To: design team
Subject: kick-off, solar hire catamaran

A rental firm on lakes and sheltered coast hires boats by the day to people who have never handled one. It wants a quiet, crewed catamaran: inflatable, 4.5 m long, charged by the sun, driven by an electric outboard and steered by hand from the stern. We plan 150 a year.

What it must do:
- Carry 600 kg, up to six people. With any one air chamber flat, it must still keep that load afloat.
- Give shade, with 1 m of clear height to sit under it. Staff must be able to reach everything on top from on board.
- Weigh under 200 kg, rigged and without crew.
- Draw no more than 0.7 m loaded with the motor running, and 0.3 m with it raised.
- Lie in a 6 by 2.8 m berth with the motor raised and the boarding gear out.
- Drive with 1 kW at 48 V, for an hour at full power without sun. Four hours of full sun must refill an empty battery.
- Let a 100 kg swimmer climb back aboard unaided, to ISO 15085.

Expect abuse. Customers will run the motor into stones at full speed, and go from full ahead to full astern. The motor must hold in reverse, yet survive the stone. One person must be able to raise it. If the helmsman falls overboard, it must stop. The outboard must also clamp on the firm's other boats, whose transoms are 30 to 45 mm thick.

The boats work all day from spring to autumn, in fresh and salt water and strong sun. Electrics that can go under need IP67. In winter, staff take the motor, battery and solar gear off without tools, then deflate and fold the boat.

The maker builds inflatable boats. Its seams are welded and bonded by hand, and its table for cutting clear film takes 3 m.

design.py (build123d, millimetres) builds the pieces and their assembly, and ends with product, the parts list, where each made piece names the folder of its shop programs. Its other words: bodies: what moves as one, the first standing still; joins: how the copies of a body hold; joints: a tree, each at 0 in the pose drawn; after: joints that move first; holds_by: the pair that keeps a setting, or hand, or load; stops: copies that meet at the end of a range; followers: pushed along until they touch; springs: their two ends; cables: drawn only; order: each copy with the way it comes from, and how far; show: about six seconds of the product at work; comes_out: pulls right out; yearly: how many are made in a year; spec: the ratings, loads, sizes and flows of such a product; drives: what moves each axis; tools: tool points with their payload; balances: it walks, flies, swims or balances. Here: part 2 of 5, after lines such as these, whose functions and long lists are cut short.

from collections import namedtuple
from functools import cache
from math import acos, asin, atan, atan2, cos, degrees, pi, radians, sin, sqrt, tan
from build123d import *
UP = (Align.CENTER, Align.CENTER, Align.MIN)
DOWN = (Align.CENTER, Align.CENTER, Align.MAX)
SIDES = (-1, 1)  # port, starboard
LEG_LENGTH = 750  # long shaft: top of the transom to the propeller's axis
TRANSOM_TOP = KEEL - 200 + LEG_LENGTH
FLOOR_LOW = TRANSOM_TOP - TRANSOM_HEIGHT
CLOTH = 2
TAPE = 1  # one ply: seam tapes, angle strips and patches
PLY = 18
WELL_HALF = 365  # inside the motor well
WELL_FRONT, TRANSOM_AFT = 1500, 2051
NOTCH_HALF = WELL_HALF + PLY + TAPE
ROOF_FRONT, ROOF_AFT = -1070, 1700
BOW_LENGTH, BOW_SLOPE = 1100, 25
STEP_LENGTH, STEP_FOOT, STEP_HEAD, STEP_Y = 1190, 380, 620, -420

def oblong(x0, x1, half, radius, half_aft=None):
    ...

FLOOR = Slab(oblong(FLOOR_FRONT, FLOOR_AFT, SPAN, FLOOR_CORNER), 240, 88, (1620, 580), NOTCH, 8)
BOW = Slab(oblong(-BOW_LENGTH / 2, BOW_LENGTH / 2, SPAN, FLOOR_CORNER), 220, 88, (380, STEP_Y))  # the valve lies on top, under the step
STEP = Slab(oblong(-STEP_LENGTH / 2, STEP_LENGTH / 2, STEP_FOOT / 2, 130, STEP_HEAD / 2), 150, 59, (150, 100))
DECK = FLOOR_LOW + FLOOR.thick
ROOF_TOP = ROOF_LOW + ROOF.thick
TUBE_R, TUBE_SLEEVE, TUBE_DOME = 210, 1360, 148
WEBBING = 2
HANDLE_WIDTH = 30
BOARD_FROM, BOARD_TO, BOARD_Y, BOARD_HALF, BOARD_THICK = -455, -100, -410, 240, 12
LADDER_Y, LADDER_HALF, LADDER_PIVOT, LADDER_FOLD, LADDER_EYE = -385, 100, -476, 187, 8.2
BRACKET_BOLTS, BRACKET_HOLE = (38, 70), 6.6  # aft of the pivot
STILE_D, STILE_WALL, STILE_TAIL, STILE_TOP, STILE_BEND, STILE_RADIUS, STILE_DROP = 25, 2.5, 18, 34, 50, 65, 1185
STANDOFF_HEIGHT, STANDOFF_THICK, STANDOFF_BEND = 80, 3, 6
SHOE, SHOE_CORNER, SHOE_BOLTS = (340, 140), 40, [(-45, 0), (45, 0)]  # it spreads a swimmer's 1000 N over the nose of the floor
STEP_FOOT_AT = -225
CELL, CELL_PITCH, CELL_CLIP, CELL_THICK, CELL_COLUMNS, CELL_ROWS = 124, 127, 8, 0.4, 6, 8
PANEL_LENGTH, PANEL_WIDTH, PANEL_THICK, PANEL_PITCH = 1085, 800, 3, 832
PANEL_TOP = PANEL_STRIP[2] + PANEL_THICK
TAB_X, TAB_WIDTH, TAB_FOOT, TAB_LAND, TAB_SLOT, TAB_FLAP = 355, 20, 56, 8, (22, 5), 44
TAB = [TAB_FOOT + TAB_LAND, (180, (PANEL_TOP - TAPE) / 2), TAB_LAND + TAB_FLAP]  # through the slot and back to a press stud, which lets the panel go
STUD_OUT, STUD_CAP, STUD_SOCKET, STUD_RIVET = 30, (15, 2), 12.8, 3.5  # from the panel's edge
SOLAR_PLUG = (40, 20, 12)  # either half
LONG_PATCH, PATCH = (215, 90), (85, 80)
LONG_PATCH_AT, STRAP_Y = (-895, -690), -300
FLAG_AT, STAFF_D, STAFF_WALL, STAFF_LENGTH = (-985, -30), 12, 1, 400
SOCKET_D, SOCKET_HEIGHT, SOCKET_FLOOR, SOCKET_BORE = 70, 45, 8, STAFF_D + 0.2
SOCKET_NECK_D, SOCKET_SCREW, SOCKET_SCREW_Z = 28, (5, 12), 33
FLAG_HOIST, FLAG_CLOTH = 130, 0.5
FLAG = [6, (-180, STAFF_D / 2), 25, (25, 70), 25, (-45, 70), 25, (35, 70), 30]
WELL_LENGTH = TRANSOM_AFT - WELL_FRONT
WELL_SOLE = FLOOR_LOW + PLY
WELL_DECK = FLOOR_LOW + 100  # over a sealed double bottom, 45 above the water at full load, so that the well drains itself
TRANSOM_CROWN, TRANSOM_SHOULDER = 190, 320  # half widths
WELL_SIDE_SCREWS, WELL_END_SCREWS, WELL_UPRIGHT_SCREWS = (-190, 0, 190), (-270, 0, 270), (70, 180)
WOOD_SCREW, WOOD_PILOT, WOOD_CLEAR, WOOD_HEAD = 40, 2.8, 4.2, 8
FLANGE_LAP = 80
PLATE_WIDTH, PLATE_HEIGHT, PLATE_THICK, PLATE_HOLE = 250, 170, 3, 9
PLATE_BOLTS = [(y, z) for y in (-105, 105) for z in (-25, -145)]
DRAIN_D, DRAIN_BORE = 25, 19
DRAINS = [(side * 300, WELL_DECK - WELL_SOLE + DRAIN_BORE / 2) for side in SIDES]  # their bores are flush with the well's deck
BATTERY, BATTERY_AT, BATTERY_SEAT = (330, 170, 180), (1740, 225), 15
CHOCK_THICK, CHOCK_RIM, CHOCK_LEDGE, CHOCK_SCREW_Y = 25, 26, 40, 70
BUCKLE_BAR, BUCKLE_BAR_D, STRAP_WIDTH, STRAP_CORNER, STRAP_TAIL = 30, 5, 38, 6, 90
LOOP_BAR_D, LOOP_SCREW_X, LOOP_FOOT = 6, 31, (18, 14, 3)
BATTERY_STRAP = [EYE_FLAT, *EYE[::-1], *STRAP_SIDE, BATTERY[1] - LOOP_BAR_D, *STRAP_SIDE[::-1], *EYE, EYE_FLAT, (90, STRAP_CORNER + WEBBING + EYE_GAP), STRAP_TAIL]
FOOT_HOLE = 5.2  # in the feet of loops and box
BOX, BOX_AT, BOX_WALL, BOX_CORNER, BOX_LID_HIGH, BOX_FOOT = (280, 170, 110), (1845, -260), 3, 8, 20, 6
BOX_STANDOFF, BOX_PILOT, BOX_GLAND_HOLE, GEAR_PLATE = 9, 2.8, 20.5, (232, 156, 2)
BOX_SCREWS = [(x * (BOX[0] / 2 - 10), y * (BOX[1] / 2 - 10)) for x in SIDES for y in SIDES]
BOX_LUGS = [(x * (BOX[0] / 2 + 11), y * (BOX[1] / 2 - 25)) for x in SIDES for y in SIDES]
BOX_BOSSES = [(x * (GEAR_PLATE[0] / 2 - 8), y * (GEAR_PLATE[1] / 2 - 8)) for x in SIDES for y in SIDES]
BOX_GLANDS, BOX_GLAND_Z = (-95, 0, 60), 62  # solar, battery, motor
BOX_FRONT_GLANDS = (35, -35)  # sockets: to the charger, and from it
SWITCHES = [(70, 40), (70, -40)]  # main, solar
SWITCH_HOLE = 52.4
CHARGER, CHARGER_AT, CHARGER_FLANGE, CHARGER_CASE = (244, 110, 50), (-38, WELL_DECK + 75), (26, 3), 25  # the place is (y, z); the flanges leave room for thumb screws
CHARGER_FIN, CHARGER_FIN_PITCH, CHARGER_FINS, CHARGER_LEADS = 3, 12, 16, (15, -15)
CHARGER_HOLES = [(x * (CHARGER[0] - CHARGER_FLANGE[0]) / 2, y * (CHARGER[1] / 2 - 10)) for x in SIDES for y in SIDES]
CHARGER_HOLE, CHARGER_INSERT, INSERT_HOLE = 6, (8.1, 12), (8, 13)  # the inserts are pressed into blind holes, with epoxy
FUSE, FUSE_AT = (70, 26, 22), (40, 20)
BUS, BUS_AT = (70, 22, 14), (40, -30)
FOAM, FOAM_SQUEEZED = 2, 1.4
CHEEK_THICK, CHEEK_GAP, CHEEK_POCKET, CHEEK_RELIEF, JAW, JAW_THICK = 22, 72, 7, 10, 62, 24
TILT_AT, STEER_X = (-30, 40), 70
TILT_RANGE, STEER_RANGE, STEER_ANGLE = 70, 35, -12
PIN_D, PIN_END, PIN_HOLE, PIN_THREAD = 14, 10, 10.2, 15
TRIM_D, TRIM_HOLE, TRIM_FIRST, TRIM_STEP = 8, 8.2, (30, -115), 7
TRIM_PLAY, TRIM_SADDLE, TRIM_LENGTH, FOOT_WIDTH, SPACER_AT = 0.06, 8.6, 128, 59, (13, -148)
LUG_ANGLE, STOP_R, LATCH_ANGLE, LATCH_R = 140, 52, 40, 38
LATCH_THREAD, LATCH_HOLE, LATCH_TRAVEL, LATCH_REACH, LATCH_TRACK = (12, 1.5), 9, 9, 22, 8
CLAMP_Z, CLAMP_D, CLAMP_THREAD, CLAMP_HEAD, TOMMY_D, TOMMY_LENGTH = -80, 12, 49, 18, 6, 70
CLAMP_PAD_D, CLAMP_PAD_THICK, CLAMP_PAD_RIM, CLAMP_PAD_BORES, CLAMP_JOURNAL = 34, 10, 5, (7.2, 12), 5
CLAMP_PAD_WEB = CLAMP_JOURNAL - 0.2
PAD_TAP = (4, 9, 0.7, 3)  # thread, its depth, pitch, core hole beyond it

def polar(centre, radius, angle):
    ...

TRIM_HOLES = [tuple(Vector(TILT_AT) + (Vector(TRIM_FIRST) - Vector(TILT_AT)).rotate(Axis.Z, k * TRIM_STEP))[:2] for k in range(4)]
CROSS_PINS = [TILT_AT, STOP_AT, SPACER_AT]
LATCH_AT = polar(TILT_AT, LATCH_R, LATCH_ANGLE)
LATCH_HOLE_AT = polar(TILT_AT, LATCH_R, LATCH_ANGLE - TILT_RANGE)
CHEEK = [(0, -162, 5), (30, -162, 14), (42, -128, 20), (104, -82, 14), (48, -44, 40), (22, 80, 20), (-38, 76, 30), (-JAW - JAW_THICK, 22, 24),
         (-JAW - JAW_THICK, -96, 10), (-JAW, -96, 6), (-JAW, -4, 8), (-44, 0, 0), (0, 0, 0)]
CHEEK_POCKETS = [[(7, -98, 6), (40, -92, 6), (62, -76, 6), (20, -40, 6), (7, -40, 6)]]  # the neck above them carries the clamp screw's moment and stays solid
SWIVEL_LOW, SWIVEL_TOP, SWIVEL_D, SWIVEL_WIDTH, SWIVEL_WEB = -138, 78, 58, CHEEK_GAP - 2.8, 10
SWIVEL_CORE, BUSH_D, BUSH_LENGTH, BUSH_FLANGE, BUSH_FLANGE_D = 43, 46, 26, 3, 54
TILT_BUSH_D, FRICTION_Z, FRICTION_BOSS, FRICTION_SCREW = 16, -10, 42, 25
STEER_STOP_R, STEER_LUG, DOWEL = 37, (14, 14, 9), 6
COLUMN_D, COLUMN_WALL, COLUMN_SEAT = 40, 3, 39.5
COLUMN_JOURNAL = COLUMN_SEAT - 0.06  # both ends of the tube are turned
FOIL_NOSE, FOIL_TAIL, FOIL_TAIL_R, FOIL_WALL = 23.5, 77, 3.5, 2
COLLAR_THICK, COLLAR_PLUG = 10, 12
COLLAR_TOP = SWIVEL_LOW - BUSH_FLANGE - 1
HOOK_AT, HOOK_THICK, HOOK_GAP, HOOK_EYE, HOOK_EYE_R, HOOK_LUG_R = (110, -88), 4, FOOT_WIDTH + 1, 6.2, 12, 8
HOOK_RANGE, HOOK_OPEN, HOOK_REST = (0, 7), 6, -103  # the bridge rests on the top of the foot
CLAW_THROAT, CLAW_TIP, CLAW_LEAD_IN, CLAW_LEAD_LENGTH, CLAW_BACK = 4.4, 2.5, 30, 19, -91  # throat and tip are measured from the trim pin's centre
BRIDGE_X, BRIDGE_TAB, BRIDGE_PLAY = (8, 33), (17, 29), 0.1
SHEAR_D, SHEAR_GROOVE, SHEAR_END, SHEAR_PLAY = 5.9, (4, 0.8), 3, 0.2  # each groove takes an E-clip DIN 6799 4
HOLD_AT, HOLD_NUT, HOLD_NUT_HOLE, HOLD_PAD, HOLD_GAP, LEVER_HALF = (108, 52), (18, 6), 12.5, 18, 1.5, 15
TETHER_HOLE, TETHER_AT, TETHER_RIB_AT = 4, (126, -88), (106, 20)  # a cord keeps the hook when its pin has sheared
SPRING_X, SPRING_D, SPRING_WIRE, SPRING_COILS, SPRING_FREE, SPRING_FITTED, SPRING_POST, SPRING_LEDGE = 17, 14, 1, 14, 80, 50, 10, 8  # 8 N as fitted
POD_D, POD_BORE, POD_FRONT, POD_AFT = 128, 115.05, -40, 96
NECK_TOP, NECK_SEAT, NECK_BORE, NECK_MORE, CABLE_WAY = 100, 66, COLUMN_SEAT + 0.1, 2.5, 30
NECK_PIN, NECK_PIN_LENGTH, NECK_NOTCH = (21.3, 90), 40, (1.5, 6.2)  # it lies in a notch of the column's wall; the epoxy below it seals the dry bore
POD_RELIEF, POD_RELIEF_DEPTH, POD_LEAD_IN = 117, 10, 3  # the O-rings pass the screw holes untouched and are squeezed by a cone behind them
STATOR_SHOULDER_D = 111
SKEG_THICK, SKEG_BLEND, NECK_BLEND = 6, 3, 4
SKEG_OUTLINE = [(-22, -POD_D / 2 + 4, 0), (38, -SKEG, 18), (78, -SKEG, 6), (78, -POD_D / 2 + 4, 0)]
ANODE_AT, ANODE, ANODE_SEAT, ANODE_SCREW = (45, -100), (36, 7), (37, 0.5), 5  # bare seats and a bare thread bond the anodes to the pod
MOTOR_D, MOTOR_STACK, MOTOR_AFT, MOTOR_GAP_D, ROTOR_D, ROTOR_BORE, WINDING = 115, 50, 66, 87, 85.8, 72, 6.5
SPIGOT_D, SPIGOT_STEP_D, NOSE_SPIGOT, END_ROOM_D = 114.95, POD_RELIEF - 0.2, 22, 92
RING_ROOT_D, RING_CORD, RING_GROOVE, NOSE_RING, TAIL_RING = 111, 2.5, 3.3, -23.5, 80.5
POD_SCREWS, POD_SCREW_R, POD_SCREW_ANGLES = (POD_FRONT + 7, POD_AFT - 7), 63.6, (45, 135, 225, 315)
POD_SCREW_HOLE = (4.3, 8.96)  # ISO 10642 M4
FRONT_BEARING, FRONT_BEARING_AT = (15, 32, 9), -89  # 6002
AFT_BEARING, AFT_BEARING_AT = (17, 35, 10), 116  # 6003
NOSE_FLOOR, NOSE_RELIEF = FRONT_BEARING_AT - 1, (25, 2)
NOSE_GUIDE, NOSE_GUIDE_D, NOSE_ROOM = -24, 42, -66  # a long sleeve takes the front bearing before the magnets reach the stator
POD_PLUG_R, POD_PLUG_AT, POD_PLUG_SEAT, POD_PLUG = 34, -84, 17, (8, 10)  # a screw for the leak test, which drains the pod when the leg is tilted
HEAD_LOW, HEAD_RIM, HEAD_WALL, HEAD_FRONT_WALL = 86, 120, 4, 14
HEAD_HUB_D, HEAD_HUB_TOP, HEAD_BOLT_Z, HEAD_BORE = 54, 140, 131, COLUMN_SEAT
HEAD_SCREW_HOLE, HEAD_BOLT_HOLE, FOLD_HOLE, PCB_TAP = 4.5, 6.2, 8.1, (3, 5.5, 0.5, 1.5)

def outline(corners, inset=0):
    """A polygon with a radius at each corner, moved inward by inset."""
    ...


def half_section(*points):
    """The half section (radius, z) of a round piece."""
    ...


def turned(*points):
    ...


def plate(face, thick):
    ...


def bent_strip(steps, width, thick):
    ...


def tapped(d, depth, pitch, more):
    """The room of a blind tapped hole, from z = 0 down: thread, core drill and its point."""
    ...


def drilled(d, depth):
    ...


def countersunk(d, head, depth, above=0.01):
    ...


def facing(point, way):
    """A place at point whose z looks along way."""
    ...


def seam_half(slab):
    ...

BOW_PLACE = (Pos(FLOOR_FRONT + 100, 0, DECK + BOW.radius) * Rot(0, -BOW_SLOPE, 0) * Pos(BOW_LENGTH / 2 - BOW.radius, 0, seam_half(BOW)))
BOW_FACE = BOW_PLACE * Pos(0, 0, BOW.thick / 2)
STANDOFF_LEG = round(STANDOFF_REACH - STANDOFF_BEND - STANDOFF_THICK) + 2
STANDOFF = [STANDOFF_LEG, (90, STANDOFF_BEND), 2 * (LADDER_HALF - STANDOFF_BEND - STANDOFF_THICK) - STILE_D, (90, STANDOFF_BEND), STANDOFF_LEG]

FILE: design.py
def make_ladder_standoff():
    with BuildPart() as standoff:
        add(bent_strip(STANDOFF, STANDOFF_HEIGHT, STANDOFF_THICK))
        with Locations(*[facing((STANDOFF_LEG + STANDOFF_BEND, 0, LADDER_HALF - STILE_D / 2 + along), (1, 0, 0)) for along, _ in SHOE_BOLTS]):
            Cylinder(BRACKET_HOLE / 2, 3 * STANDOFF_THICK, mode=Mode.SUBTRACT)
    return standoff.part


# The forward tube props the bow panel; the step stands on the ladder board and leans on the roof.
BOW_UNDER = (BOW_PLACE * Pos(0, 0, -BOW.thick / 2)).position
FORE_TUBE_X = BOW_UNDER.X + (TUBE_R + TAPE - (BOW_UNDER.Z - DECK - TUBE_R) * cos(radians(BOW_SLOPE))) / sin(radians(BOW_SLOPE))
STEP_TOE = (BOW_FACE * Pos(STEP_FOOT_AT, STEP_Y, BOARD_THICK + STEP.radius)).position
STEP_SLOPE = degrees(acos((ROOF_FRONT - TAPE - STEP.radius - STEP_TOE.X) / (STEP_LENGTH - 2 * STEP.radius)))
STEP_PLACE = Pos(STEP_TOE) * Rot(0, -STEP_SLOPE, 0) * Pos(STEP_LENGTH / 2 - STEP.radius, 0, seam_half(STEP))
STEP_FACE = STEP_PLACE * Pos(0, 0, STEP.thick / 2)
STRAP_LAP, STRAP_FALL, STRAP_BEND = 75, 12, 20
STRAP_START = STEP_FACE * Pos(STEP_LENGTH / 2 - STEP.radius - STRAP_LAP, STRAP_Y - STEP_Y, 0)
STRAP_CREST = STEP.radius + CLOTH
STRAP_DROP = ((STRAP_START * Pos(STRAP_LAP, 0, -STRAP_CREST)).position.Z + STRAP_CREST * cos(radians(STRAP_FALL))
              - (STRAP_BEND + WEBBING) * (1 - cos(radians(STRAP_FALL))) - ROOF_TOP - TAPE)
STEP_STRAP = [STRAP_LAP, (-STEP_SLOPE - STRAP_FALL, STRAP_CREST), STRAP_DROP / sin(radians(STRAP_FALL)), (STRAP_FALL, STRAP_BEND), 60]


STEP_WEDGE, HINGE_LAP, HINGE_BEND, HINGE_WIDTH = STEP_SLOPE - BOW_SLOPE, 55, 8, 180
STEP_HINGE = [HINGE_LAP, (180 - STEP_WEDGE, HINGE_BEND), HINGE_LAP]
HINGE_START = (STEP_FOOT_AT + (STRAP_CREST - STEP.radius * cos(radians(STEP_WEDGE))) / sin(radians(STEP_WEDGE))
               + (HINGE_BEND + TAPE) / tan(radians(STEP_WEDGE / 2)) + HINGE_LAP)


def make_step_hinge():
    return bent_strip(STEP_HINGE, HINGE_WIDTH, TAPE)


def make_step_strap():
    return bent_strip(STEP_STRAP, HANDLE_WIDTH, WEBBING)


def make_long_patch():
    return plate(outline(oblong(-LONG_PATCH[0] / 2, LONG_PATCH[0] / 2, LONG_PATCH[1] / 2, 8)), TAPE)


def make_patch():
    return plate(outline(oblong(-PATCH[0] / 2, PATCH[0] / 2, PATCH[1] / 2, 8)), TAPE)


def make_panel_tab():
    with BuildPart() as tab:
        add(bent_strip(TAB, TAB_WIDTH, TAPE))
        with Locations((TAB_FOOT - STUD_OUT, 0)):
            Hole(STUD_RIVET / 2)
    return tab.part


def make_tab_stud():
    """Shut; cap, socket, stud and post are drawn as one, without the post's flange"""
    rivet, socket, cap, top = STUD_RIVET / 2, STUD_SOCKET / 2, STUD_CAP[0] / 2, PANEL_TOP + TAPE
    with BuildPart() as stud:
        revolve(half_section((0, 0), (rivet, 0), (rivet, TAPE), (socket, TAPE), (socket, PANEL_TOP), (rivet, PANEL_TOP), (rivet, top), (cap, top),
                             (cap, top + STUD_CAP[1]), (0, top + STUD_CAP[1])), Axis.Z)
        fillet(stud.edges().group_by(Axis.Z)[-1], 0.85 * STUD_CAP[1])
    return stud.part


def make_solar_panel():
    with BuildPart() as panel:
        with BuildSketch():
            RectangleRounded(PANEL_WIDTH, PANEL_LENGTH, 6)
            with GridLocations(2 * TAB_X, PANEL_LENGTH - 2 * TAB_LAND - TAB_SLOT[1], 2, 2):
                RectangleRounded(*TAB_SLOT, 1, mode=Mode.SUBTRACT)
        extrude(amount=PANEL_THICK)
    return panel.part


def make_solar_cells():
    with BuildPart() as cells:
        with BuildSketch() as face:
            with GridLocations(CELL_PITCH, CELL_PITCH, CELL_COLUMNS, CELL_ROWS):
                Rectangle(CELL, CELL)
            chamfer(face.vertices(), CELL_CLIP)
            with GridLocations(CELL_PITCH, CELL_PITCH, CELL_COLUMNS, 1):  # the ribbons that string them
                Rectangle(4, (CELL_ROWS - 1) * CELL_PITCH)
            with Locations((0, (CELL_ROWS - 1) * CELL_PITCH / 2)):
                Rectangle((CELL_COLUMNS - 1) * CELL_PITCH, 4)
        extrude(amount=CELL_THICK)
    return cells.part


def block(size, corner, edge=0):
    with BuildPart() as piece:
        with BuildSketch():
            RectangleRounded(*size[:2], corner)
        extrude(amount=size[2])
        if edge:
            fillet(piece.edges().group_by(Axis.Z)[-1], edge)
    return piece.part


def make_junction_block():
    return block((125, 48, 20), 6, 3)


def make_solar_plug():
    """Its contacts, which stand in the socket, are left off"""
    with BuildPart() as half:
        with Locations((SOLAR_PLUG[0] / 2, 0)):
            add(block(SOLAR_PLUG, 3, 2))
        with Locations((0, 0, SOLAR_PLUG[2])):  # latch
            Box(16, 8, 2, align=(Align.MIN, Align.CENTER, Align.MIN))
    return half.part


def make_solar_socket():
    with BuildPart() as half:
        with Locations((-SOLAR_PLUG[0] / 2, 0)):
            add(block(SOLAR_PLUG, 3, 2))
    return half.part


SOCKET_SCREW_SEAT = facing((0, -STAFF_D / 2, SOCKET_SCREW_Z), (0, -1, 0))


def make_flag_socket():
    bore, neck = SOCKET_BORE / 2, SOCKET_NECK_D / 2
    with BuildPart() as socket:
        revolve(half_section((0, 0), (SOCKET_D / 2, 0), (SOCKET_D / 2, 3), (neck, 9), (neck, SOCKET_HEIGHT), (bore, SOCKET_HEIGHT), (bore, SOCKET_FLOOR), (0, SOCKET_FLOOR)), Axis.Z)
        with Locations(SOCKET_SCREW_SEAT * Pos(0, 0, -1)):  # M5
            Cylinder(SOCKET_SCREW[0] / 2, SOCKET_SCREW[1], align=UP, mode=Mode.SUBTRACT)
    return socket.part


def make_flag_screw():
    """Knurled thumb screw, DIN 464; the knurl is left off"""
    return turned(*shank(*SOCKET_SCREW), (SOCKET_SCREW[0] / 2, 0), (5, 0), (5, 7.5), (9.5, 7.5), (10, 8), (10, 11), (9.5, 11.5), (0, 11.5))


def make_flag_staff():
    return turned((STAFF_D / 2 - STAFF_WALL, 0), (STAFF_D / 2, 0), (STAFF_D / 2, STAFF_LENGTH), (STAFF_D / 2 - STAFF_WALL, STAFF_LENGTH))


def make_flag_knob():
    with BuildPart() as knob:
        with Locations((0, 0, 6)):
            Sphere(16)
        Cylinder(SOCKET_BORE / 2, 20, align=DOWN, mode=Mode.SUBTRACT)
    return knob.part


def make_flag():
    return bent_strip(FLAG, FLAG_HOIST, FLAG_CLOTH)


# ================================================================ motor well: marine plywood, screwed and bedded in epoxy
PILOT_DEPTH = WOOD_SCREW - PLY + 3
WELL_ENDS = (-(WELL_LENGTH - PLY) / 2, (WELL_LENGTH - PLY) / 2)
WELL_X = (WELL_FRONT + TRANSOM_AFT) / 2
CHEEK_SCREWS = [*[(x, z - FLOOR_LOW - PLY / 2) for z in (WELL_SOLE, WELL_DECK) for x in WELL_SIDE_SCREWS], *[(x, z) for x in WELL_ENDS for z in WELL_UPRIGHT_SCREWS]]
SOLE_SCREWS = [(x, y) for x in WELL_ENDS for y in WELL_END_SCREWS]
SOLE_PILOTS = [((x, side * WELL_HALF, PLY / 2), (0, side, 0)) for side in SIDES for x in WELL_SIDE_SCREWS]
END_PILOTS = [*[((side * WELL_HALF, z - PLY, PLY / 2), (side, 0, 0)) for side in SIDES for z in WELL_UPRIGHT_SCREWS],
              *[((y, 0, PLY / 2), (0, -1, 0)) for y in WELL_END_SCREWS]]
STRAP_LOOPS = [(BATTERY_AT[0], BATTERY_AT[1] + side * (BATTERY[1] - LOOP_BAR_D) / 2) for side in SIDES]
STRAP_SCREWS = [(x + side * LOOP_SCREW_X, y) for x, y in STRAP_LOOPS for side in SIDES]
CHARGER_PILOTS = [(CHARGER_AT[0] + y, CHARGER_AT[1] - WELL_SOLE + z) for y, z in CHARGER_HOLES]
BOX_FEET = [(BOX_AT[0] + x, BOX_AT[1] + y) for x, y in BOX_LUGS]
CHOCK_HOLES = [(CHOCK_RIM / 2, side * CHOCK_SCREW_Y) for side in SIDES]
CHOCKS = [Pos(*BATTERY_AT, WELL_DECK) * Rot(0, 0, angle) * Pos(BATTERY[0] / 2, 0) for angle in (0, 180)]
CHOCK_SCREWS = [tuple((chock * Pos(x, y)).position)[:2] for chock in CHOCKS for x, y in CHOCK_HOLES]
GEAR_PILOT, GEAR_PILOT_DEPTH = 3.4, 15.5
DECK_PILOTS = [(GEAR_PILOT, [(x - WELL_X, y) for x, y in STRAP_SCREWS + BOX_FEET]), (WOOD_PILOT, [(x - WELL_X, y) for x, y in CHOCK_SCREWS])]
TRANSOM_HOLES = [(y, TRANSOM_TOP - WELL_SOLE + z) for y, z in PLATE_BOLTS]


def make_well_sole():
    with BuildPart() as sole:
        Box(WELL_LENGTH, 2 * WELL_HALF, PLY, align=UP)
        with Locations(*[facing((x, y, 0), (0, 0, -1)) for x, y in SOLE_SCREWS]):
            add(countersunk(WOOD_CLEAR, WOOD_HEAD, PLY), mode=Mode.SUBTRACT)
        with Locations(*[facing(*pilot) for pilot in SOLE_PILOTS]):
            add(drilled(WOOD_PILOT, PILOT_DEPTH), mode=Mode.SUBTRACT)
    return sole.part


def make_well_deck():
    """From the well's front to the transom's doubler."""
    with BuildPart() as deck:
        with Locations((-PLY / 2, 0)):
            Box(WELL_LENGTH - 3 * PLY, 2 * WELL_HALF, PLY, align=UP)
        with Locations(*[facing(*pilot) for pilot in SOLE_PILOTS]):
            add(drilled(WOOD_PILOT, PILOT_DEPTH), mode=Mode.SUBTRACT)
        for d, points in DECK_PILOTS:
            with Locations(*[(x, y, PLY) for x, y in points]):
                add(drilled(d, GEAR_PILOT_DEPTH), mode=Mode.SUBTRACT)
    return deck.part


def battery_seat():
    return outline(oblong(-CHOCK_LEDGE - 12, 0, BATTERY[1] / 2, 8), -0.3)


def make_battery_chock():
    """Takes one end of the battery and keeps it off the wet deck."""
    with BuildPart() as chock:
        extrude(outline(oblong(-CHOCK_LEDGE, CHOCK_RIM, BATTERY[1] / 2 + CHOCK_RIM, 6)), CHOCK_THICK)
        extrude(Pos(0, 0, CHOCK_THICK) * battery_seat(), -BATTERY_SEAT, mode=Mode.SUBTRACT)
        with Locations(*[(x, y, CHOCK_THICK) for x, y in CHOCK_HOLES]):
            add(countersunk(WOOD_CLEAR, WOOD_HEAD, CHOCK_THICK), mode=Mode.SUBTRACT)
    return chock.part


def make_well_cheek():
    with BuildPart() as cheek:
        Box(WELL_LENGTH, FLOOR.thick, PLY, align=(Align.CENTER, Align.MIN, Align.MIN))
        with Locations(*[(x, z, PLY) for x, z in CHEEK_SCREWS]):
            add(countersunk(WOOD_CLEAR, WOOD_HEAD, PLY), mode=Mode.SUBTRACT)
    return cheek.part


def make_well_front():
    with BuildPart() as front:
        Box(2 * WELL_HALF, DECK - WELL_SOLE, PLY, align=(Align.CENTER, Align.MIN, Align.MIN))
        with Locations(*[facing(*pilot) for pilot in END_PILOTS]):
            add(drilled(WOOD_PILOT, PILOT_DEPTH), mode=Mode.SUBTRACT)
        with Locations(*[(x, y, PLY) for x, y in CHARGER_PILOTS]):
            add(drilled(*INSERT_HOLE), mode=Mode.SUBTRACT)
    return front.part


def transom_ply(pilots):
    deck, top = DECK - WELL_SOLE, TRANSOM_TOP - WELL_SOLE
    side = [(WELL_HALF, 0, 0), (WELL_HALF, deck, 0), (TRANSOM_SHOULDER, deck, 30), (TRANSOM_CROWN, top, 50)]
    with BuildPart() as ply:
        extrude(outline(side + [(-y, z, r) for y, z, r in side[::-1]]), PLY)
        with Locations(*TRANSOM_HOLES):
            Hole(PLATE_HOLE / 2)
        with Locations(*DRAINS):
            Hole(DRAIN_D / 2)
        if pilots:
            with Locations(*[facing(*pilot) for pilot in END_PILOTS]):
                add(drilled(WOOD_PILOT, PILOT_DEPTH), mode=Mode.SUBTRACT)
    return ply.part


def make_transom():
    return transom_ply(pilots=True)


def make_transom_doubler():
    return transom_ply(pilots=False)


def make_drain():
    shank = DRAIN_D / 2 - 0.1
    return turned((0, 12), (17, 12), (20, 3), (20, 0), (shank, 0), (shank, -2 * PLY), (DRAIN_BORE / 2, -2 * PLY), (DRAIN_BORE / 2, 0), (0, 0))


def make_well_flange():
    """Bonded over the joint of well and floor, above and below: it carries the thrust into the skins."""
    outer, inner = NOTCH_HALF + FLANGE_LAP, WELL_HALF
    side = [(WELL_FRONT - FLANGE_LAP, -outer, 40), (TRANSOM_AFT, -outer, 10), (TRANSOM_AFT, -inner, 0), (WELL_FRONT + PLY, -inner, 0)]
    return plate(outline(side + [(x, -y, r) for x, y, r in side[::-1]]), TAPE)


def make_clamp_plate():
    with BuildPart() as piece:
        with BuildSketch():
            with Locations((0, -PLATE_HEIGHT / 2)):
                RectangleRounded(PLATE_WIDTH, PLATE_HEIGHT, 10)
            with Locations(*PLATE_BOLTS):
                Circle(PLATE_HOLE / 2, mode=Mode.SUBTRACT)
        extrude(amount=PLATE_THICK)
    return piece.part


# ================================================================ supply
BATTERY_OUTLET = (BATTERY[0] / 2 + 14, -45, 130)


def make_battery():
    with BuildPart() as battery:
        add(block(BATTERY, 8, 6))
        with Locations(*[(x, 0, BATTERY[2]) for x in (-110, 110)]):  # hand holds
            Box(36, 110, 50, mode=Mode.SUBTRACT)
        with Locations(*[(x, 0, BATTERY[2] - 4) for x in (-110, 110)]):
            Box(14, 112, 8)
        with Locations(facing(BATTERY_OUTLET, (1, 0, 0))):  # locking socket with its plug
            Cylinder(16, 15, align=DOWN)
    return battery.part


def make_battery_strap():
    return bent_strip(BATTERY_STRAP, STRAP_WIDTH, WEBBING)


def make_footman_loop():
    high = WEBBING + LOOP_BAR_D / 2
    with BuildPart() as loop:
        with Locations(facing((0, 0, high), (1, 0, 0))):
            Cylinder(LOOP_BAR_D / 2, STRAP_WIDTH + 4)
        with GridLocations(STRAP_WIDTH + 7, 0, 2, 1):
            add(block((5, LOOP_BAR_D + 2, high + LOOP_BAR_D / 2), 1))
        with GridLocations(2 * LOOP_SCREW_X, 0, 2, 1):
            add(block(LOOP_FOOT, 4))
            Hole(FOOT_HOLE / 2)
    return loop.part


def make_buckle():
    """Its sprung cam pinches the tail on the bar; it is drawn as one with the frame"""
    high, cam = WEBBING + BUCKLE_BAR_D / 2, 4
    with BuildPart() as buckle:
        add(block((STRAP_WIDTH + 10, 2 * BUCKLE_BAR + 10, 12), 4, 2))
        with Locations(*[(0, side * (BUCKLE_BAR + 4), 0) for side in SIDES]):
            Box(STRAP_WIDTH + 1, 20, 12, align=UP, mode=Mode.SUBTRACT)
        with Locations(*[facing((0, side * BUCKLE_BAR, high), (1, 0, 0)) for side in SIDES]):
            Cylinder(BUCKLE_BAR_D / 2, STRAP_WIDTH + 2)
        with Locations(facing((0, BUCKLE_BAR - high - cam, high), (1, 0, 0))):
            Cylinder(cam, STRAP_WIDTH)
        with Locations((0, 8, 12)):  # thumb lever
            add(block((STRAP_WIDTH - 6, 30, 3), 4, 1))
    return buckle.part


BOX_GEAR_SCREWS = [(at[0] + side * (size[0] / 2 - 6), at[1]) for at, size in ((FUSE_AT, FUSE), (BUS_AT, BUS)) for side in SIDES]
BOX_PORTS = [*[facing((x, BOX[1] / 2, BOX_GLAND_Z), (0, 1, 0)) for x in BOX_GLANDS], *[facing((-BOX[0] / 2, y, BOX_GLAND_Z), (-1, 0, 0)) for y in BOX_FRONT_GLANDS]]


def box_shell(high):
    """A tray, with a pillar in each corner that keeps the lid's screws outside the seal."""
    with BuildPart() as shell:
        add(block((*BOX[:2], high), BOX_CORNER))
        with BuildSketch(Plane.XY.offset(BOX_WALL)):
            Rectangle(BOX[0] - 2 * BOX_WALL, BOX[1] - 2 * BOX_WALL)
            with Locations(*BOX_SCREWS):
                RectangleRounded(18, 18, 5, mode=Mode.SUBTRACT)
        extrude(amount=high, mode=Mode.SUBTRACT)
    return shell.part


def make_power_box():
    """A stock enclosure on outside feet; its supplier drills side and front for glands and sockets."""
    with BuildPart() as box:
        add(box_shell(BOX[2]))
        with BuildSketch():
            with Locations(*[(x - 10 * x / abs(x), y) for x, y in BOX_LUGS]):
                SlotCenterToCenter(20, 18)
            with Locations(*BOX_LUGS):
                Circle(FOOT_HOLE / 2, mode=Mode.SUBTRACT)
        extrude(amount=-BOX_FOOT)
        with Locations(*[(x, y, BOX_WALL) for x, y in BOX_BOSSES]):
            Cylinder(4, BOX_STANDOFF, align=UP)
            Cylinder(BOX_PILOT / 2, BOX_STANDOFF, align=UP, mode=Mode.SUBTRACT)
        with Locations(*[(x, y, BOX[2]) for x, y in BOX_SCREWS]):
            Cylinder(2, 12, align=DOWN, mode=Mode.SUBTRACT)
        with Locations(*BOX_PORTS):
            Cylinder(BOX_GLAND_HOLE / 2, 4 * BOX_WALL, mode=Mode.SUBTRACT)
    return box.part


def make_gear_plate():
    with BuildPart() as piece:
        add(block(GEAR_PLATE, 6))
        with Locations(*BOX_BOSSES):
            Hole(2)
        with Locations(*BOX_GEAR_SCREWS):
            Hole(BOX_PILOT / 2)
    return piece.part


def rim_gasket(outer, inner, screws, boss, hole):
    with BuildPart() as gasket:
        with BuildSketch():
            add(outer - inner)
            with Locations(*screws):
                Circle(boss)
                Circle(hole, mode=Mode.SUBTRACT)
        extrude(amount=FOAM)
    return gasket.part


def make_box_lid():
    """The enclosure's lid, drilled for the switches. The seal that is foamed into its rim is left off"""
    with BuildPart() as lid:
        add(box_shell(BOX_LID_HIGH))
        mirror(about=Plane.XY.offset(BOX_LID_HIGH / 2), mode=Mode.REPLACE)
        with Locations(*[(x, y, BOX_LID_HIGH) for x, y in BOX_SCREWS]):
            CounterBoreHole(2.25, 4.5, 4)
        with Locations(*SWITCHES):
            Hole(SWITCH_HOLE / 2)
    return lid.part


def make_isolator():
    with BuildPart() as switch:
        revolve(half_section((0, -38), (26, -38), (26, 0), (34, 0), (34, 5), (30, 12), (0, 12)), Axis.Z)
        with Locations((0, 0, 12)):
            add(block((54, 14, 16), 5, 3))
        with Locations((-13, 0, -38), (13, 0, -38)):
            Cylinder(4, 10, align=DOWN)
    return switch.part


def make_isolator_nut():
    return turned((26, 0), (33, 0), (33, -8), (26, -8))


CHARGER_LEAD_SEATS = [facing((CHARGER_FLANGE[0] - CHARGER[0] / 2, y, (CHARGER_CASE + CHARGER_FLANGE[1]) / 2), (-1, 0, 0)) for y in CHARGER_LEADS]


def make_charger():
    with BuildPart() as charger:
        add(block((*CHARGER[:2], CHARGER_FLANGE[1]), 4))
        add(block((CHARGER[0] - 2 * CHARGER_FLANGE[0], CHARGER[1], CHARGER_CASE), 4))
        with GridLocations(CHARGER_FIN_PITCH, 0, CHARGER_FINS, 1):
            Box(CHARGER_FIN, *CHARGER[1:], align=UP)
        with Locations(*CHARGER_LEAD_SEATS):  # the sleeves of its potted leads
            Cylinder(7, CHARGER_FLANGE[0], align=UP)
        with Locations(*CHARGER_HOLES):
            Hole(CHARGER_HOLE / 2)
    return charger.part


def stud_block(size):
    with BuildPart() as piece:
        add(block((*size[:2], 3), 4))
        add(block((size[0] - 24, *size[1:]), 3))
        with Locations(*[(side * 14, 0, size[2]) for side in SIDES]):
            Cylinder(5, 8, align=UP)
        with Locations(*[(side * (size[0] / 2 - 6), 0) for side in SIDES]):
            Hole(2)
    return piece.part


MOTOR_PLUG, TILLER_CONNECTOR = 58, 50  # how far they stand out from the head


def make_motor_socket():
    """Its contacts and keyway are left off"""
    return turned((0, -9), (10, -9), (10, 0), (14, 0), (14, 3), (12, 3), (12, 11), (0, 11))


def make_motor_plug():
    return turned((0, 11), (12, 11), (12, 3.5), (14.5, 3.5), (14.5, 24), (11.5, 26), (11.5, 48), (8, MOTOR_PLUG), (0, MOTOR_PLUG))


def make_tiller_socket():
    """IEC 61076-2-101, M12, A-coded. Its contacts and keyway are left off"""
    return turned((0, -12), (8, -12), (8, 0), (10, 0), (10, 4), (6, 4), (6, -5), (0, -5))


def make_tiller_connector():
    return turned((0, -4.5), (6, -4.5), (6, 4), (10, 4), (10, 10), (9.5, 10), (9.5, 40), (8, 41), (8, TILLER_CONNECTOR), (0, TILLER_CONNECTOR))


def gland(d, flats, height, thread, cable):
    with BuildPart() as piece:
        with BuildSketch():
            RegularPolygon(flats / 2, 6, major_radius=False)
        extrude(amount=0.64 * height)
        revolve(half_section((0, -thread), (d / 2, -thread), (d / 2, 0), (0.48 * flats, 0), (0.48 * flats, 0.8 * height), (cable / 2 + 1.2, height), (0, height)), Axis.Z)
        Hole(cable / 2)
    return piece.part


# ================================================================ clamp bracket
def make_clamp_cheek():
    with BuildPart() as cheek:
        extrude(outline(CHEEK), CHEEK_THICK / 2, both=True)
        with Locations(CHEEK[-1][:2]):  # relief for the transom's edge
            Hole(CHEEK_RELIEF / 2)
        for side in SIDES:
            for pocket in CHEEK_POCKETS:
                extrude(Pos(0, 0, side * CHEEK_THICK / 2) * outline(pocket), CHEEK_POCKET, dir=(0, 0, -side), mode=Mode.SUBTRACT)
        with Locations(*CROSS_PINS):
            Hole(PIN_HOLE / 2)
        with Locations(*TRIM_HOLES):
            Hole(TRIM_HOLE / 2)
        with Locations(LATCH_AT):
            Hole(LATCH_THREAD[0] / 2)
        with Locations(facing((-JAW, CLAMP_Z, 0), (1, 0, 0))):
            Cylinder(CLAMP_D / 2, JAW_THICK + 1, align=DOWN, mode=Mode.SUBTRACT)
    return cheek.part


CHEEK_Y, CHEEK_OUT = (CHEEK_GAP + CHEEK_THICK) / 2, CHEEK_GAP / 2 + CHEEK_THICK
PIN_SEAT, PIN_TIP = CHEEK_OUT - 4, CHEEK_OUT + PIN_THREAD


def make_cross_pin():
    """Spaces the cheeks; one is the tilt pivot, one its stop. M10 at both ends."""
    shoulder, body, stud = CHEEK_GAP / 2, PIN_D / 2 - 0.03, PIN_END / 2
    half = [(body, shoulder - 0.5), (body - 0.5, shoulder), (stud, shoulder), (stud, PIN_TIP - 1), (stud - 1, PIN_TIP), (0, PIN_TIP)]
    return turned(*[(r, -z) for r, z in half[::-1]], *half)


TOMMY_AT = CLAMP_THREAD + CLAMP_HEAD / 2


def make_clamp_screw():
    with BuildPart() as screw:
        top, r, head = CLAMP_THREAD + CLAMP_HEAD, CLAMP_D / 2, CLAMP_HEAD / 2
        revolve(half_section((0, -CLAMP_JOURNAL), (3.2, -CLAMP_JOURNAL), (3.5, 0.3 - CLAMP_JOURNAL), (3.5, 0), (r - 1, 0), (r, 1), (r, CLAMP_THREAD), (head - 0.5, CLAMP_THREAD),
                             (head, CLAMP_THREAD + 0.5), (head, top - 1), (head - 1, top), (0, top)), Axis.Z)
        with Locations(facing((0, 0, -CLAMP_JOURNAL), (0, 0, -1))):
            add(tapped(*PAD_TAP), mode=Mode.SUBTRACT)
        with Locations(facing((0, 0, TOMMY_AT), (0, 1, 0))):
            Cylinder(TOMMY_D / 2, 30, mode=Mode.SUBTRACT)
    return screw.part


def make_clamp_pad():
    """Swivels on the tip of the clamp screw, behind a washer."""
    rim, hole, room = CLAMP_PAD_D / 2, *[d / 2 for d in CLAMP_PAD_BORES]
    return turned((hole, 0), (10, 0), (rim, CLAMP_PAD_RIM - CLAMP_PAD_THICK), (rim, -CLAMP_PAD_THICK), (room, -CLAMP_PAD_THICK), (room, -CLAMP_PAD_WEB), (hole, -CLAMP_PAD_WEB))


def make_trim_pin():
    """Takes the thrust ahead and astern, and is only drawn to change the trim."""
    r = (TRIM_D - TRIM_PLAY) / 2
    return turned((0, -TRIM_LENGTH), (r - 1, -TRIM_LENGTH), (r, 1 - TRIM_LENGTH), (r, 0), (7, 0), (7, 5), (5, 8), (5, 18), (11, 23), (11, 26), (4, 26), (4, 31), (0, 31))


def make_index_plunger_body():
    with BuildPart() as body:
        Cylinder(6, 20, align=DOWN)
        chamfer(body.edges().group_by(Axis.Z)[0], 0.9)
        with BuildSketch():
            RegularPolygon(7, 6, major_radius=False)
        extrude(amount=7)
        Hole(4.03)
    return body.part


def make_index_plunger_pin():
    """Drawn back, in its rest position."""
    low = 7.3 + LATCH_TRAVEL
    return turned((0, -LATCH_REACH), (3.5, -LATCH_REACH), (4, 0.5 - LATCH_REACH), (4, low), (7.5, low), (7.5, low + 7), (12.5, low + 14), (12, low + 19), (7, low + 23), (0, low + 24))


# ================================================================ swivel bracket and leg
TRIM_LEAN = degrees(atan2(TRIM_FIRST[0] - TILT_AT[0], TILT_AT[1] - TRIM_FIRST[1]))  # the way that the leg leaves the pin

def by_trim_pin(aft, up):
    """A place measured from the trim pin, along and across the leg's swing."""
    return polar(polar(TRIM_FIRST, aft, TRIM_LEAN), up, TRIM_LEAN + 90)


def hook_height(level, x, angle):
    """How high a level face of the hook stands at x when it is lifted."""
    return HOOK_AT[1] + (level - HOOK_AT[1] + (HOOK_AT[0] - x) * sin(radians(angle))) / cos(radians(angle))


BRIDGE_TOP = HOOK_REST + HOOK_THICK
SPRING_TOP = BRIDGE_TOP + SPRING_FITTED
HOOK_OUT = HOOK_GAP / 2 + HOOK_THICK
HOLD_HOLE_AT = tuple(Vector(HOOK_AT) + (Vector(HOLD_AT) - Vector(HOOK_AT)).rotate(Axis.Z, -HOOK_OPEN))[:2]
HOLD_PAD_Y = LATCH_REACH + HOLD_GAP - HOOK_OUT - HOLD_NUT[1]
FOOT_NOSE = by_trim_pin(0, (HOOK_REST - TRIM_FIRST[1]) / cos(radians(TRIM_LEAN)))


def swivel_casting(bore):
    lug = polar(TILT_AT, STOP_R + 5, LUG_ANGLE)
    web = [(STEER_X, -128, 0), (STEER_X, SWIVEL_TOP - 4, 0), (*polar(lug, 7, LUG_ANGLE - 90), 3), (*lug, 0), (*TILT_AT, 0),
           (TILT_AT[0], 26, 0), (0, 10, 20), (26, 10, 14), (TRIM_FIRST[0] + 6, -60, 0), (TRIM_FIRST[0] + 6, -128, 0)]
    with BuildPart() as bracket:
        with Locations((STEER_X, 0, SWIVEL_LOW)):
            Cylinder(SWIVEL_D / 2, SWIVEL_TOP - SWIVEL_LOW, align=UP)
        extrude(Plane.XZ * outline(web), SWIVEL_WEB / 2, both=True)
        fillet(bracket.edges(Select.NEW).filter_by(Axis.Z), 3)
        with BuildSketch(Plane.XZ):
            with Locations(TILT_AT):
                Circle(14)
            with Locations(LATCH_HOLE_AT):
                Circle(10)
        extrude(amount=SWIVEL_WIDTH / 2, both=True)
        with BuildSketch(Plane.XZ):  # the latch's pin rides on this rib until it drops into its hole
            with BuildLine(mode=Mode.PRIVATE) as track:
                CenterArc(TILT_AT, LATCH_R, LATCH_ANGLE - TILT_RANGE, TILT_RANGE)
            SlotArc(track.wire(), LATCH_TRACK)
        extrude(amount=SWIVEL_WIDTH / 2)
        with Locations((TILT_AT[0], 0, TILT_AT[1])):  # flange that carries side loads to the pivot
            Box(STEER_X - TILT_AT[0], 50, 8, align=(Align.MIN, Align.CENTER, Align.CENTER))
        with BuildSketch(Plane.XZ):  # foot, with the saddle
            add(outline([(*by_trim_pin(0, -20), 2), (STEER_X, SWIVEL_LOW, 0), (STEER_X, HOOK_REST, 0), (*FOOT_NOSE, 2)]))
            with Locations(by_trim_pin((TRIM_D - TRIM_PLAY - TRIM_SADDLE) / 2, 0)):
                Circle(TRIM_SADDLE / 2, mode=Mode.SUBTRACT)
            with Locations(((STEER_X + HOOK_AT[0]) / 2, HOOK_AT[1])):  # lug of the shear pin
                SlotCenterToCenter(HOOK_AT[0] - STEER_X, 2 * HOOK_LUG_R)
        extrude(amount=FOOT_WIDTH / 2, both=True)
        with BuildSketch(Plane.XY.offset(SPRING_TOP)):  # the spring's seat
            with Locations(((STEER_X + SPRING_X) / 2, 0)):
                SlotCenterToCenter(STEER_X - SPRING_X, SPRING_D + 2)
        extrude(amount=SPRING_LEDGE)
        with Locations((SPRING_X, 0, SPRING_TOP)):  # its guide, whose end stops the lifted hook
            Cylinder(SPRING_POST / 2, SPRING_TOP - hook_height(BRIDGE_TOP, SPRING_X - SPRING_POST / 2, HOOK_RANGE[1]), align=DOWN)
        with BuildSketch(Plane.XZ.offset(-SWIVEL_WEB / 2)):  # the lever's plunger rides on this pad
            with Locations(((STEER_X + HOLD_HOLE_AT[0]) / 2, HOLD_HOLE_AT[1])):
                SlotCenterToCenter(HOLD_HOLE_AT[0] - STEER_X, HOLD_PAD)
        extrude(amount=SWIVEL_WEB / 2 - HOLD_PAD_Y)
        with Locations((STEER_X + SWIVEL_D / 2 - 1, 0, FRICTION_Z)):  # rib, whose top is the steering stop
            Box(15, SWIVEL_WEB, HEAD_LOW - 6 - FRICTION_Z + 4, align=(Align.MIN, Align.CENTER, Align.MIN))
        with Locations(facing((STEER_X, 0, FRICTION_Z), (1, 0, 0))):
            Cylinder(9, FRICTION_BOSS, align=UP)
        with Locations((STEER_X, 0, 0)):
            Cylinder(bore / 2, 400, mode=Mode.SUBTRACT)
    return bracket.part


def make_swivel_bracket():
    with BuildPart() as bracket:
        add(swivel_casting(SWIVEL_CORE))
        with Locations(facing((STEER_X, 0, SWIVEL_TOP), (0, 0, 1)), facing((STEER_X, 0, SWIVEL_LOW), (0, 0, -1))):
            Cylinder(BUSH_D / 2, BUSH_LENGTH + 1, align=DOWN, mode=Mode.SUBTRACT)
        for (x, z), d in ((TILT_AT, TILT_BUSH_D), (LATCH_HOLE_AT, LATCH_HOLE), (HOOK_AT, DOWEL), (HOLD_HOLE_AT, LATCH_HOLE), (TETHER_RIB_AT, TETHER_HOLE)):
            with Locations(facing((x, 0, z), (0, 1, 0))):
                Cylinder(d / 2, 100, mode=Mode.SUBTRACT)
        with Locations(facing((STEER_X, 0, FRICTION_Z), (1, 0, 0))):  # M8
            Cylinder(4, FRICTION_BOSS + 2, align=UP, mode=Mode.SUBTRACT)
    return bracket.part


def hook_plate(aft):
    """A claw whose square face lies ahead of the trim pin, with a slope that leads the pin in. aft: the corners round its pivot."""
    tip = (-CLAW_THROAT - 2, -CLAW_TIP)
    nose = polar(tip, CLAW_LEAD_LENGTH, 180 - CLAW_LEAD_IN)
    claw = [(*nose, 2), (*tip, 1), (-CLAW_THROAT, -CLAW_TIP, 0.8), (-CLAW_THROAT, CLAW_THROAT, 3), (2 * CLAW_THROAT, CLAW_THROAT, 4)]
    front = by_trim_pin(*nose)[0]
    with BuildPart() as hook:
        with BuildSketch():
            add(outline([(front, CLAW_BACK, 6), *[(*by_trim_pin(along, up), r) for along, up, r in claw], *aft, (STEER_X, HOOK_AT[1] + HOOK_EYE_R, 30), (BRIDGE_X[1], CLAW_BACK, 30)]))
            with Locations((sum(BRIDGE_TAB) / 2, HOOK_REST + HOOK_THICK / 2)):
                Rectangle(BRIDGE_TAB[1] - BRIDGE_TAB[0] + 2 * BRIDGE_PLAY, HOOK_THICK + 2 * BRIDGE_PLAY, mode=Mode.SUBTRACT)
        extrude(amount=HOOK_THICK)
        with Locations(HOOK_AT):
            Hole(HOOK_EYE / 2)
    return hook.part


def make_reverse_hook():
    end = TETHER_AT[0] + 8
    with BuildPart() as hook:
        add(hook_plate([(end, HOOK_AT[1] - HOOK_EYE_R, 10), (end, HOOK_AT[1] + HOOK_EYE_R, 10)]))
        with Locations(TETHER_AT):
            Hole(TETHER_HOLE / 2)
    return hook.part


def make_release_lever():
    """The port claw, with an arm that stands up behind the barrel."""
    front, aft, top = HOLD_AT[0] - LEVER_HALF, HOLD_AT[0] + LEVER_HALF, HOLD_AT[1] + LEVER_HALF
    with BuildPart() as lever:
        add(hook_plate([(aft, HOOK_AT[1] - HOOK_EYE_R, 10), (aft, top, 12), (front, top, 12), (front, HOOK_AT[1] + HOOK_EYE_R, 10)]))
        with Locations(HOLD_AT):
            Hole(HOLD_NUT_HOLE / 2)
    return lever.part


def make_hook_bridge():
    """Joins the claws ahead of the bracket, by a tab in each, and takes the spring."""
    with BuildPart() as bridge:
        with BuildSketch():
            for (first, last), wide in ((BRIDGE_X, HOOK_GAP), (BRIDGE_TAB, 2 * HOOK_OUT)):
                with Locations(((first + last) / 2, 0)):
                    Rectangle(last - first, wide)
        extrude(amount=HOOK_THICK)
    return bridge.part


SHEAR_GROOVE_AT = HOOK_OUT + SHEAR_PLAY
SHEAR_TIP = SHEAR_GROOVE_AT + SHEAR_GROOVE[1] + SHEAR_END


def make_shear_pin():
    r, root, first, last = SHEAR_D / 2, SHEAR_GROOVE[0] / 2, SHEAR_GROOVE_AT, SHEAR_GROOVE_AT + SHEAR_GROOVE[1]
    with BuildPart() as pin:
        revolve(half_section((0, 0), (r, 0), (r, first), (root, first), (root, last), (r, last), (r, SHEAR_TIP - 0.6), (r - 0.6, SHEAR_TIP), (0, SHEAR_TIP)), Axis.Z)
        mirror(about=Plane.XY)
    return pin.part


def make_shear_clip():
    with BuildPart() as clip:
        add(ring(SHEAR_GROOVE[0], 9, 0, 0.7))
        Box(5, 3.3, 2, align=(Align.MIN, Align.CENTER, Align.CENTER), mode=Mode.SUBTRACT)
    return clip.part


def make_hook_spring():
    return ring(SPRING_D - 2 * SPRING_WIRE, SPRING_D, 0, SPRING_FITTED)


BUSH_BORE = COLUMN_SEAT + 0.3


def make_steering_bush():
    bore, seat = BUSH_BORE / 2, BUSH_D / 2 + 0.045
    return turned((bore + 0.5, BUSH_FLANGE), (bore, BUSH_FLANGE - 0.5), (bore, -BUSH_LENGTH), (seat - 0.6, -BUSH_LENGTH), (seat, 1.2 - BUSH_LENGTH), (seat, 0),
                  (BUSH_FLANGE_D / 2, 0), (BUSH_FLANGE_D / 2, BUSH_FLANGE))


def make_tilt_bush():
    return turned((7, 1), (7, -11), (7.7, -11), (8, -10.2), (8, 0), (11, 0), (11, 1))


def wings(d, boss, span):
    with BuildPart() as piece:
        Cone(boss / 2, 0.4 * boss, 10, align=UP)
        with BuildSketch(Plane.XZ):
            Polygon((-6, 1), (6, 1), (span / 2, 12), (span / 2 - 4, 20), (9, 18), (5, 10), (-5, 10), (-9, 18), (4 - span / 2, 20), (-span / 2, 12), align=None)
        extrude(amount=1.8, both=True)
        Hole(d / 2)
    return piece.part


def make_friction_screw():
    with BuildPart() as screw:
        add(wings(8, 16, 39))
        with Locations((0, 0, 10)):
            Cylinder(4, FRICTION_SCREW + 10, align=DOWN)
        chamfer(screw.edges().group_by(Axis.Z)[0], 1)
    return screw.part


COLUMN_LOW, COLUMN_NECK = NECK_SEAT - LEG_LENGTH, NECK_TOP - LEG_LENGTH
COLUMN_NOTCH = (COLUMN_JOURNAL / 2 - NECK_NOTCH[0], 0, NECK_PIN[1] - LEG_LENGTH)


def make_column():
    bore, tube, journal = COLUMN_D / 2 - COLUMN_WALL, COLUMN_D / 2, COLUMN_JOURNAL / 2
    with BuildPart() as column:
        revolve(half_section((bore, COLUMN_LOW), (journal - 0.7, COLUMN_LOW), (journal, COLUMN_LOW + 2), (journal, COLUMN_NECK), (tube, COLUMN_NECK + 1), (tube, COLLAR_TOP - 1),
                             (journal, COLLAR_TOP), (journal, HEAD_HUB_TOP - 2), (journal - 0.7, HEAD_HUB_TOP), (bore, HEAD_HUB_TOP)), Axis.Z)
        with Locations(COLUMN_NOTCH):
            Box(COLUMN_WALL, COLUMN_D, NECK_NOTCH[1], align=(Align.MIN, Align.CENTER, Align.CENTER), mode=Mode.SUBTRACT)
        with Locations(facing((0, 0, HEAD_BOLT_Z), (0, 1, 0))):
            Cylinder(HEAD_BOLT_HOLE / 2, 2 * COLUMN_D, mode=Mode.SUBTRACT)
    return column.part


def foil(more=0):
    """The leg's streamlined section."""
    nose, tail = FOIL_NOSE + more, FOIL_TAIL_R + more
    lean = degrees(asin((nose - tail) / FOIL_TAIL))
    with BuildSketch() as section:
        with BuildLine():
            front = CenterArc((0, 0), nose, 90 - lean, 180 + 2 * lean)
            back = CenterArc((FOIL_TAIL, 0), tail, lean - 90, 180 - 2 * lean)
            Line(front @ 1, back @ 0)
            Line(back @ 1, front @ 0)
        make_face()
    return section.sketch


def foil_room(wall, web):
    """The hollow behind the column."""
    with BuildSketch() as room:
        add(foil(-wall))
        Circle(FOIL_NOSE + web, mode=Mode.SUBTRACT)
        Rectangle(2 * FOIL_NOSE + 6, 100, mode=Mode.SUBTRACT)
    return room.sketch


FAIRING_LOW = COLUMN_NECK
FAIRING_LENGTH = COLLAR_TOP - COLLAR_THICK - FAIRING_LOW


def make_leg_fairing():
    with BuildPart() as fairing:
        with BuildSketch():
            add(foil())
            add(foil_room(FOIL_WALL, -0.5), mode=Mode.SUBTRACT)
            Circle(COLUMN_D / 2 + 0.2, mode=Mode.SUBTRACT)
        extrude(amount=FAIRING_LENGTH)
    return fairing.part


def make_leg_collar():
    with BuildPart() as collar:
        extrude(foil(NECK_MORE), COLLAR_THICK)
        chamfer(collar.edges().group_by(Axis.Z)[-1], 1)
        with BuildSketch():
            add(foil_room(FOIL_WALL, -0.5))
            offset(amount=-0.3, kind=Kind.INTERSECTION)
        extrude(amount=-COLLAR_PLUG)
        Hole(COLUMN_D / 2 + 0.2)
    return collar.part


# ================================================================ motor pod
def round_pod(radius, angle, along):
    """A place on the pod's side, in the coordinates of a turned piece."""
    return Rot(0, 0, angle) * facing((radius, 0, along), (1, 0, 0))


ALONG_X = Rot(0, 90, 0)
STATOR_AT, NOSE_SEAT_END = MOTOR_AFT - MOTOR_STACK, POD_FRONT + NOSE_SPIGOT + 1


def neck_room(stock):
    with BuildPart() as room:
        extrude(Pos(0, 0, NECK_SEAT + 4) * foil_room(FOIL_WALL, 2), NECK_TOP)
        with Locations((0, 0, NECK_SEAT)):
            Cylinder(NECK_BORE / 2 - stock, NECK_TOP, align=UP)
        Cylinder(CABLE_WAY / 2, NECK_TOP, align=UP)
    return room.part


def pod_core(stock):
    """The pod's room as it is cast; it draws aft."""
    front, seat = STATOR_SHOULDER_D / 2 - stock, POD_BORE / 2 - stock
    return turned((0, POD_FRONT - stock), (front, POD_FRONT - stock), (front, STATOR_AT + stock), (seat, STATOR_AT + stock), (seat, 400), (0, 400))


def pod_casting(stock=0):
    with BuildPart() as pod:
        with Locations(facing((POD_FRONT - stock, 0, 0), (1, 0, 0))):
            Cylinder(POD_D / 2, POD_AFT - POD_FRONT + 2 * stock, align=UP)
        extrude(foil(NECK_MORE), NECK_TOP)
        fillet(pod.edges(Select.NEW), NECK_BLEND)
        extrude(Plane.XZ * outline(SKEG_OUTLINE), SKEG_THICK / 2, both=True)
        fillet(pod.edges(Select.NEW), SKEG_BLEND)
        add(neck_room(stock), mode=Mode.SUBTRACT)
        with Locations(ALONG_X):
            add(pod_core(stock), mode=Mode.SUBTRACT)
    return pod.part


ANODE_FACE = SKEG_THICK / 2 - ANODE_SEAT[1]


def make_pod_body():
    with BuildPart() as pod:
        add(pod_casting())
        with Locations(ALONG_X):
            for end, way in ((POD_FRONT, 1), (POD_AFT, -1)):
                steps = [(0, 0), (POD_RELIEF / 2 + 0.4, 0), (POD_RELIEF / 2, 1), (POD_RELIEF / 2, POD_RELIEF_DEPTH), (POD_BORE / 2, POD_RELIEF_DEPTH + POD_LEAD_IN),
                         (POD_BORE / 2, NOSE_SEAT_END - POD_FRONT), (0, NOSE_SEAT_END - POD_FRONT)]
                add(turned(*[(r, end + way * depth) for r, depth in steps]), mode=Mode.SUBTRACT)
        with Locations(*[ALONG_X * round_pod(POD_SCREW_R, angle, x) for x in POD_SCREWS for angle in POD_SCREW_ANGLES]):
            add(countersunk(*POD_SCREW_HOLE, 10, above=0.5), mode=Mode.SUBTRACT)
        with Locations(facing((NECK_PIN[0], 0, NECK_PIN[1]), (0, 1, 0))):
            Cylinder(DOWEL / 2, 100, mode=Mode.SUBTRACT)
        with Locations(*[facing((ANODE_AT[0], side * ANODE_FACE, ANODE_AT[1]), (0, side, 0)) for side in SIDES]):
            Cylinder(ANODE_SEAT[0] / 2, 1, align=UP, mode=Mode.SUBTRACT)
            Cylinder(ANODE_SCREW / 2, 2 * SKEG_THICK, mode=Mode.SUBTRACT)  # M5
    return pod.part


def ring_groove(at):
    return [(SPIGOT_D / 2, at - RING_GROOVE / 2), (RING_ROOT_D / 2, at - RING_GROOVE / 2), (RING_ROOT_D / 2, at + RING_GROOVE / 2), (SPIGOT_D / 2, at + RING_GROOVE / 2)]


def spigot_step(end, way):
    """From an end cap's flange inward: the step that fills the relief and takes the screws."""
    return [(SPIGOT_STEP_D / 2, end), (SPIGOT_STEP_D / 2, end + way * POD_RELIEF_DEPTH), (SPIGOT_D / 2, end + way * (POD_RELIEF_DEPTH + 1))]


END_TAP, END_DRILL = 8, 1.6


def turned_nose():
    end, floor = POD_FRONT + NOSE_SPIGOT, NOSE_FLOOR
    bore, relief, deep = FRONT_BEARING[1] / 2, NOSE_RELIEF[0] / 2, NOSE_FLOOR - NOSE_RELIEF[1]
    with BuildPart() as nose:
        with BuildSketch(Plane.XZ):
            with BuildLine():
                CenterArc((0, POD_FRONT), POD_D / 2, -90, 90)
                Polyline((POD_D / 2, POD_FRONT), *spigot_step(POD_FRONT, 1), *ring_groove(NOSE_RING), (SPIGOT_D / 2, end - 1), (SPIGOT_D / 2 - 0.6, end),
                         (END_ROOM_D / 2, end), (END_ROOM_D / 2, NOSE_GUIDE), (bore + 2, NOSE_GUIDE), (bore, NOSE_GUIDE - 4), (bore, floor),
                         (relief, floor), (relief, deep), (0, deep), (0, POD_FRONT - POD_D / 2))
            make_face()
        revolve(axis=Axis.Z)
    return nose.part


POD_PLUG_PLACE = facing((POD_PLUG_R, 0, POD_PLUG_AT), (0, 0, -1))


def make_pod_nose():
    with BuildPart() as nose:
        add(turned_nose())
        add(ring(NOSE_GUIDE_D, END_ROOM_D, NOSE_ROOM, NOSE_GUIDE), mode=Mode.SUBTRACT)
        with Locations(*[round_pod(SPIGOT_STEP_D / 2, angle, POD_SCREWS[0]) for angle in POD_SCREW_ANGLES]):
            add(tapped(4, END_TAP, 0.7, END_DRILL), mode=Mode.SUBTRACT)
        with Locations(POD_PLUG_PLACE):  # M8
            Cylinder(POD_PLUG_SEAT / 2, POD_D, align=UP, mode=Mode.SUBTRACT)
            Cylinder(POD_PLUG[0] / 2, NOSE_ROOM - POD_PLUG_AT + 1, align=DOWN, mode=Mode.SUBTRACT)
    return nose.part


BORE_CLIP = (37, AFT_BEARING_AT - 1.6, AFT_BEARING_AT)  # DIN 472: groove diameter, from, to
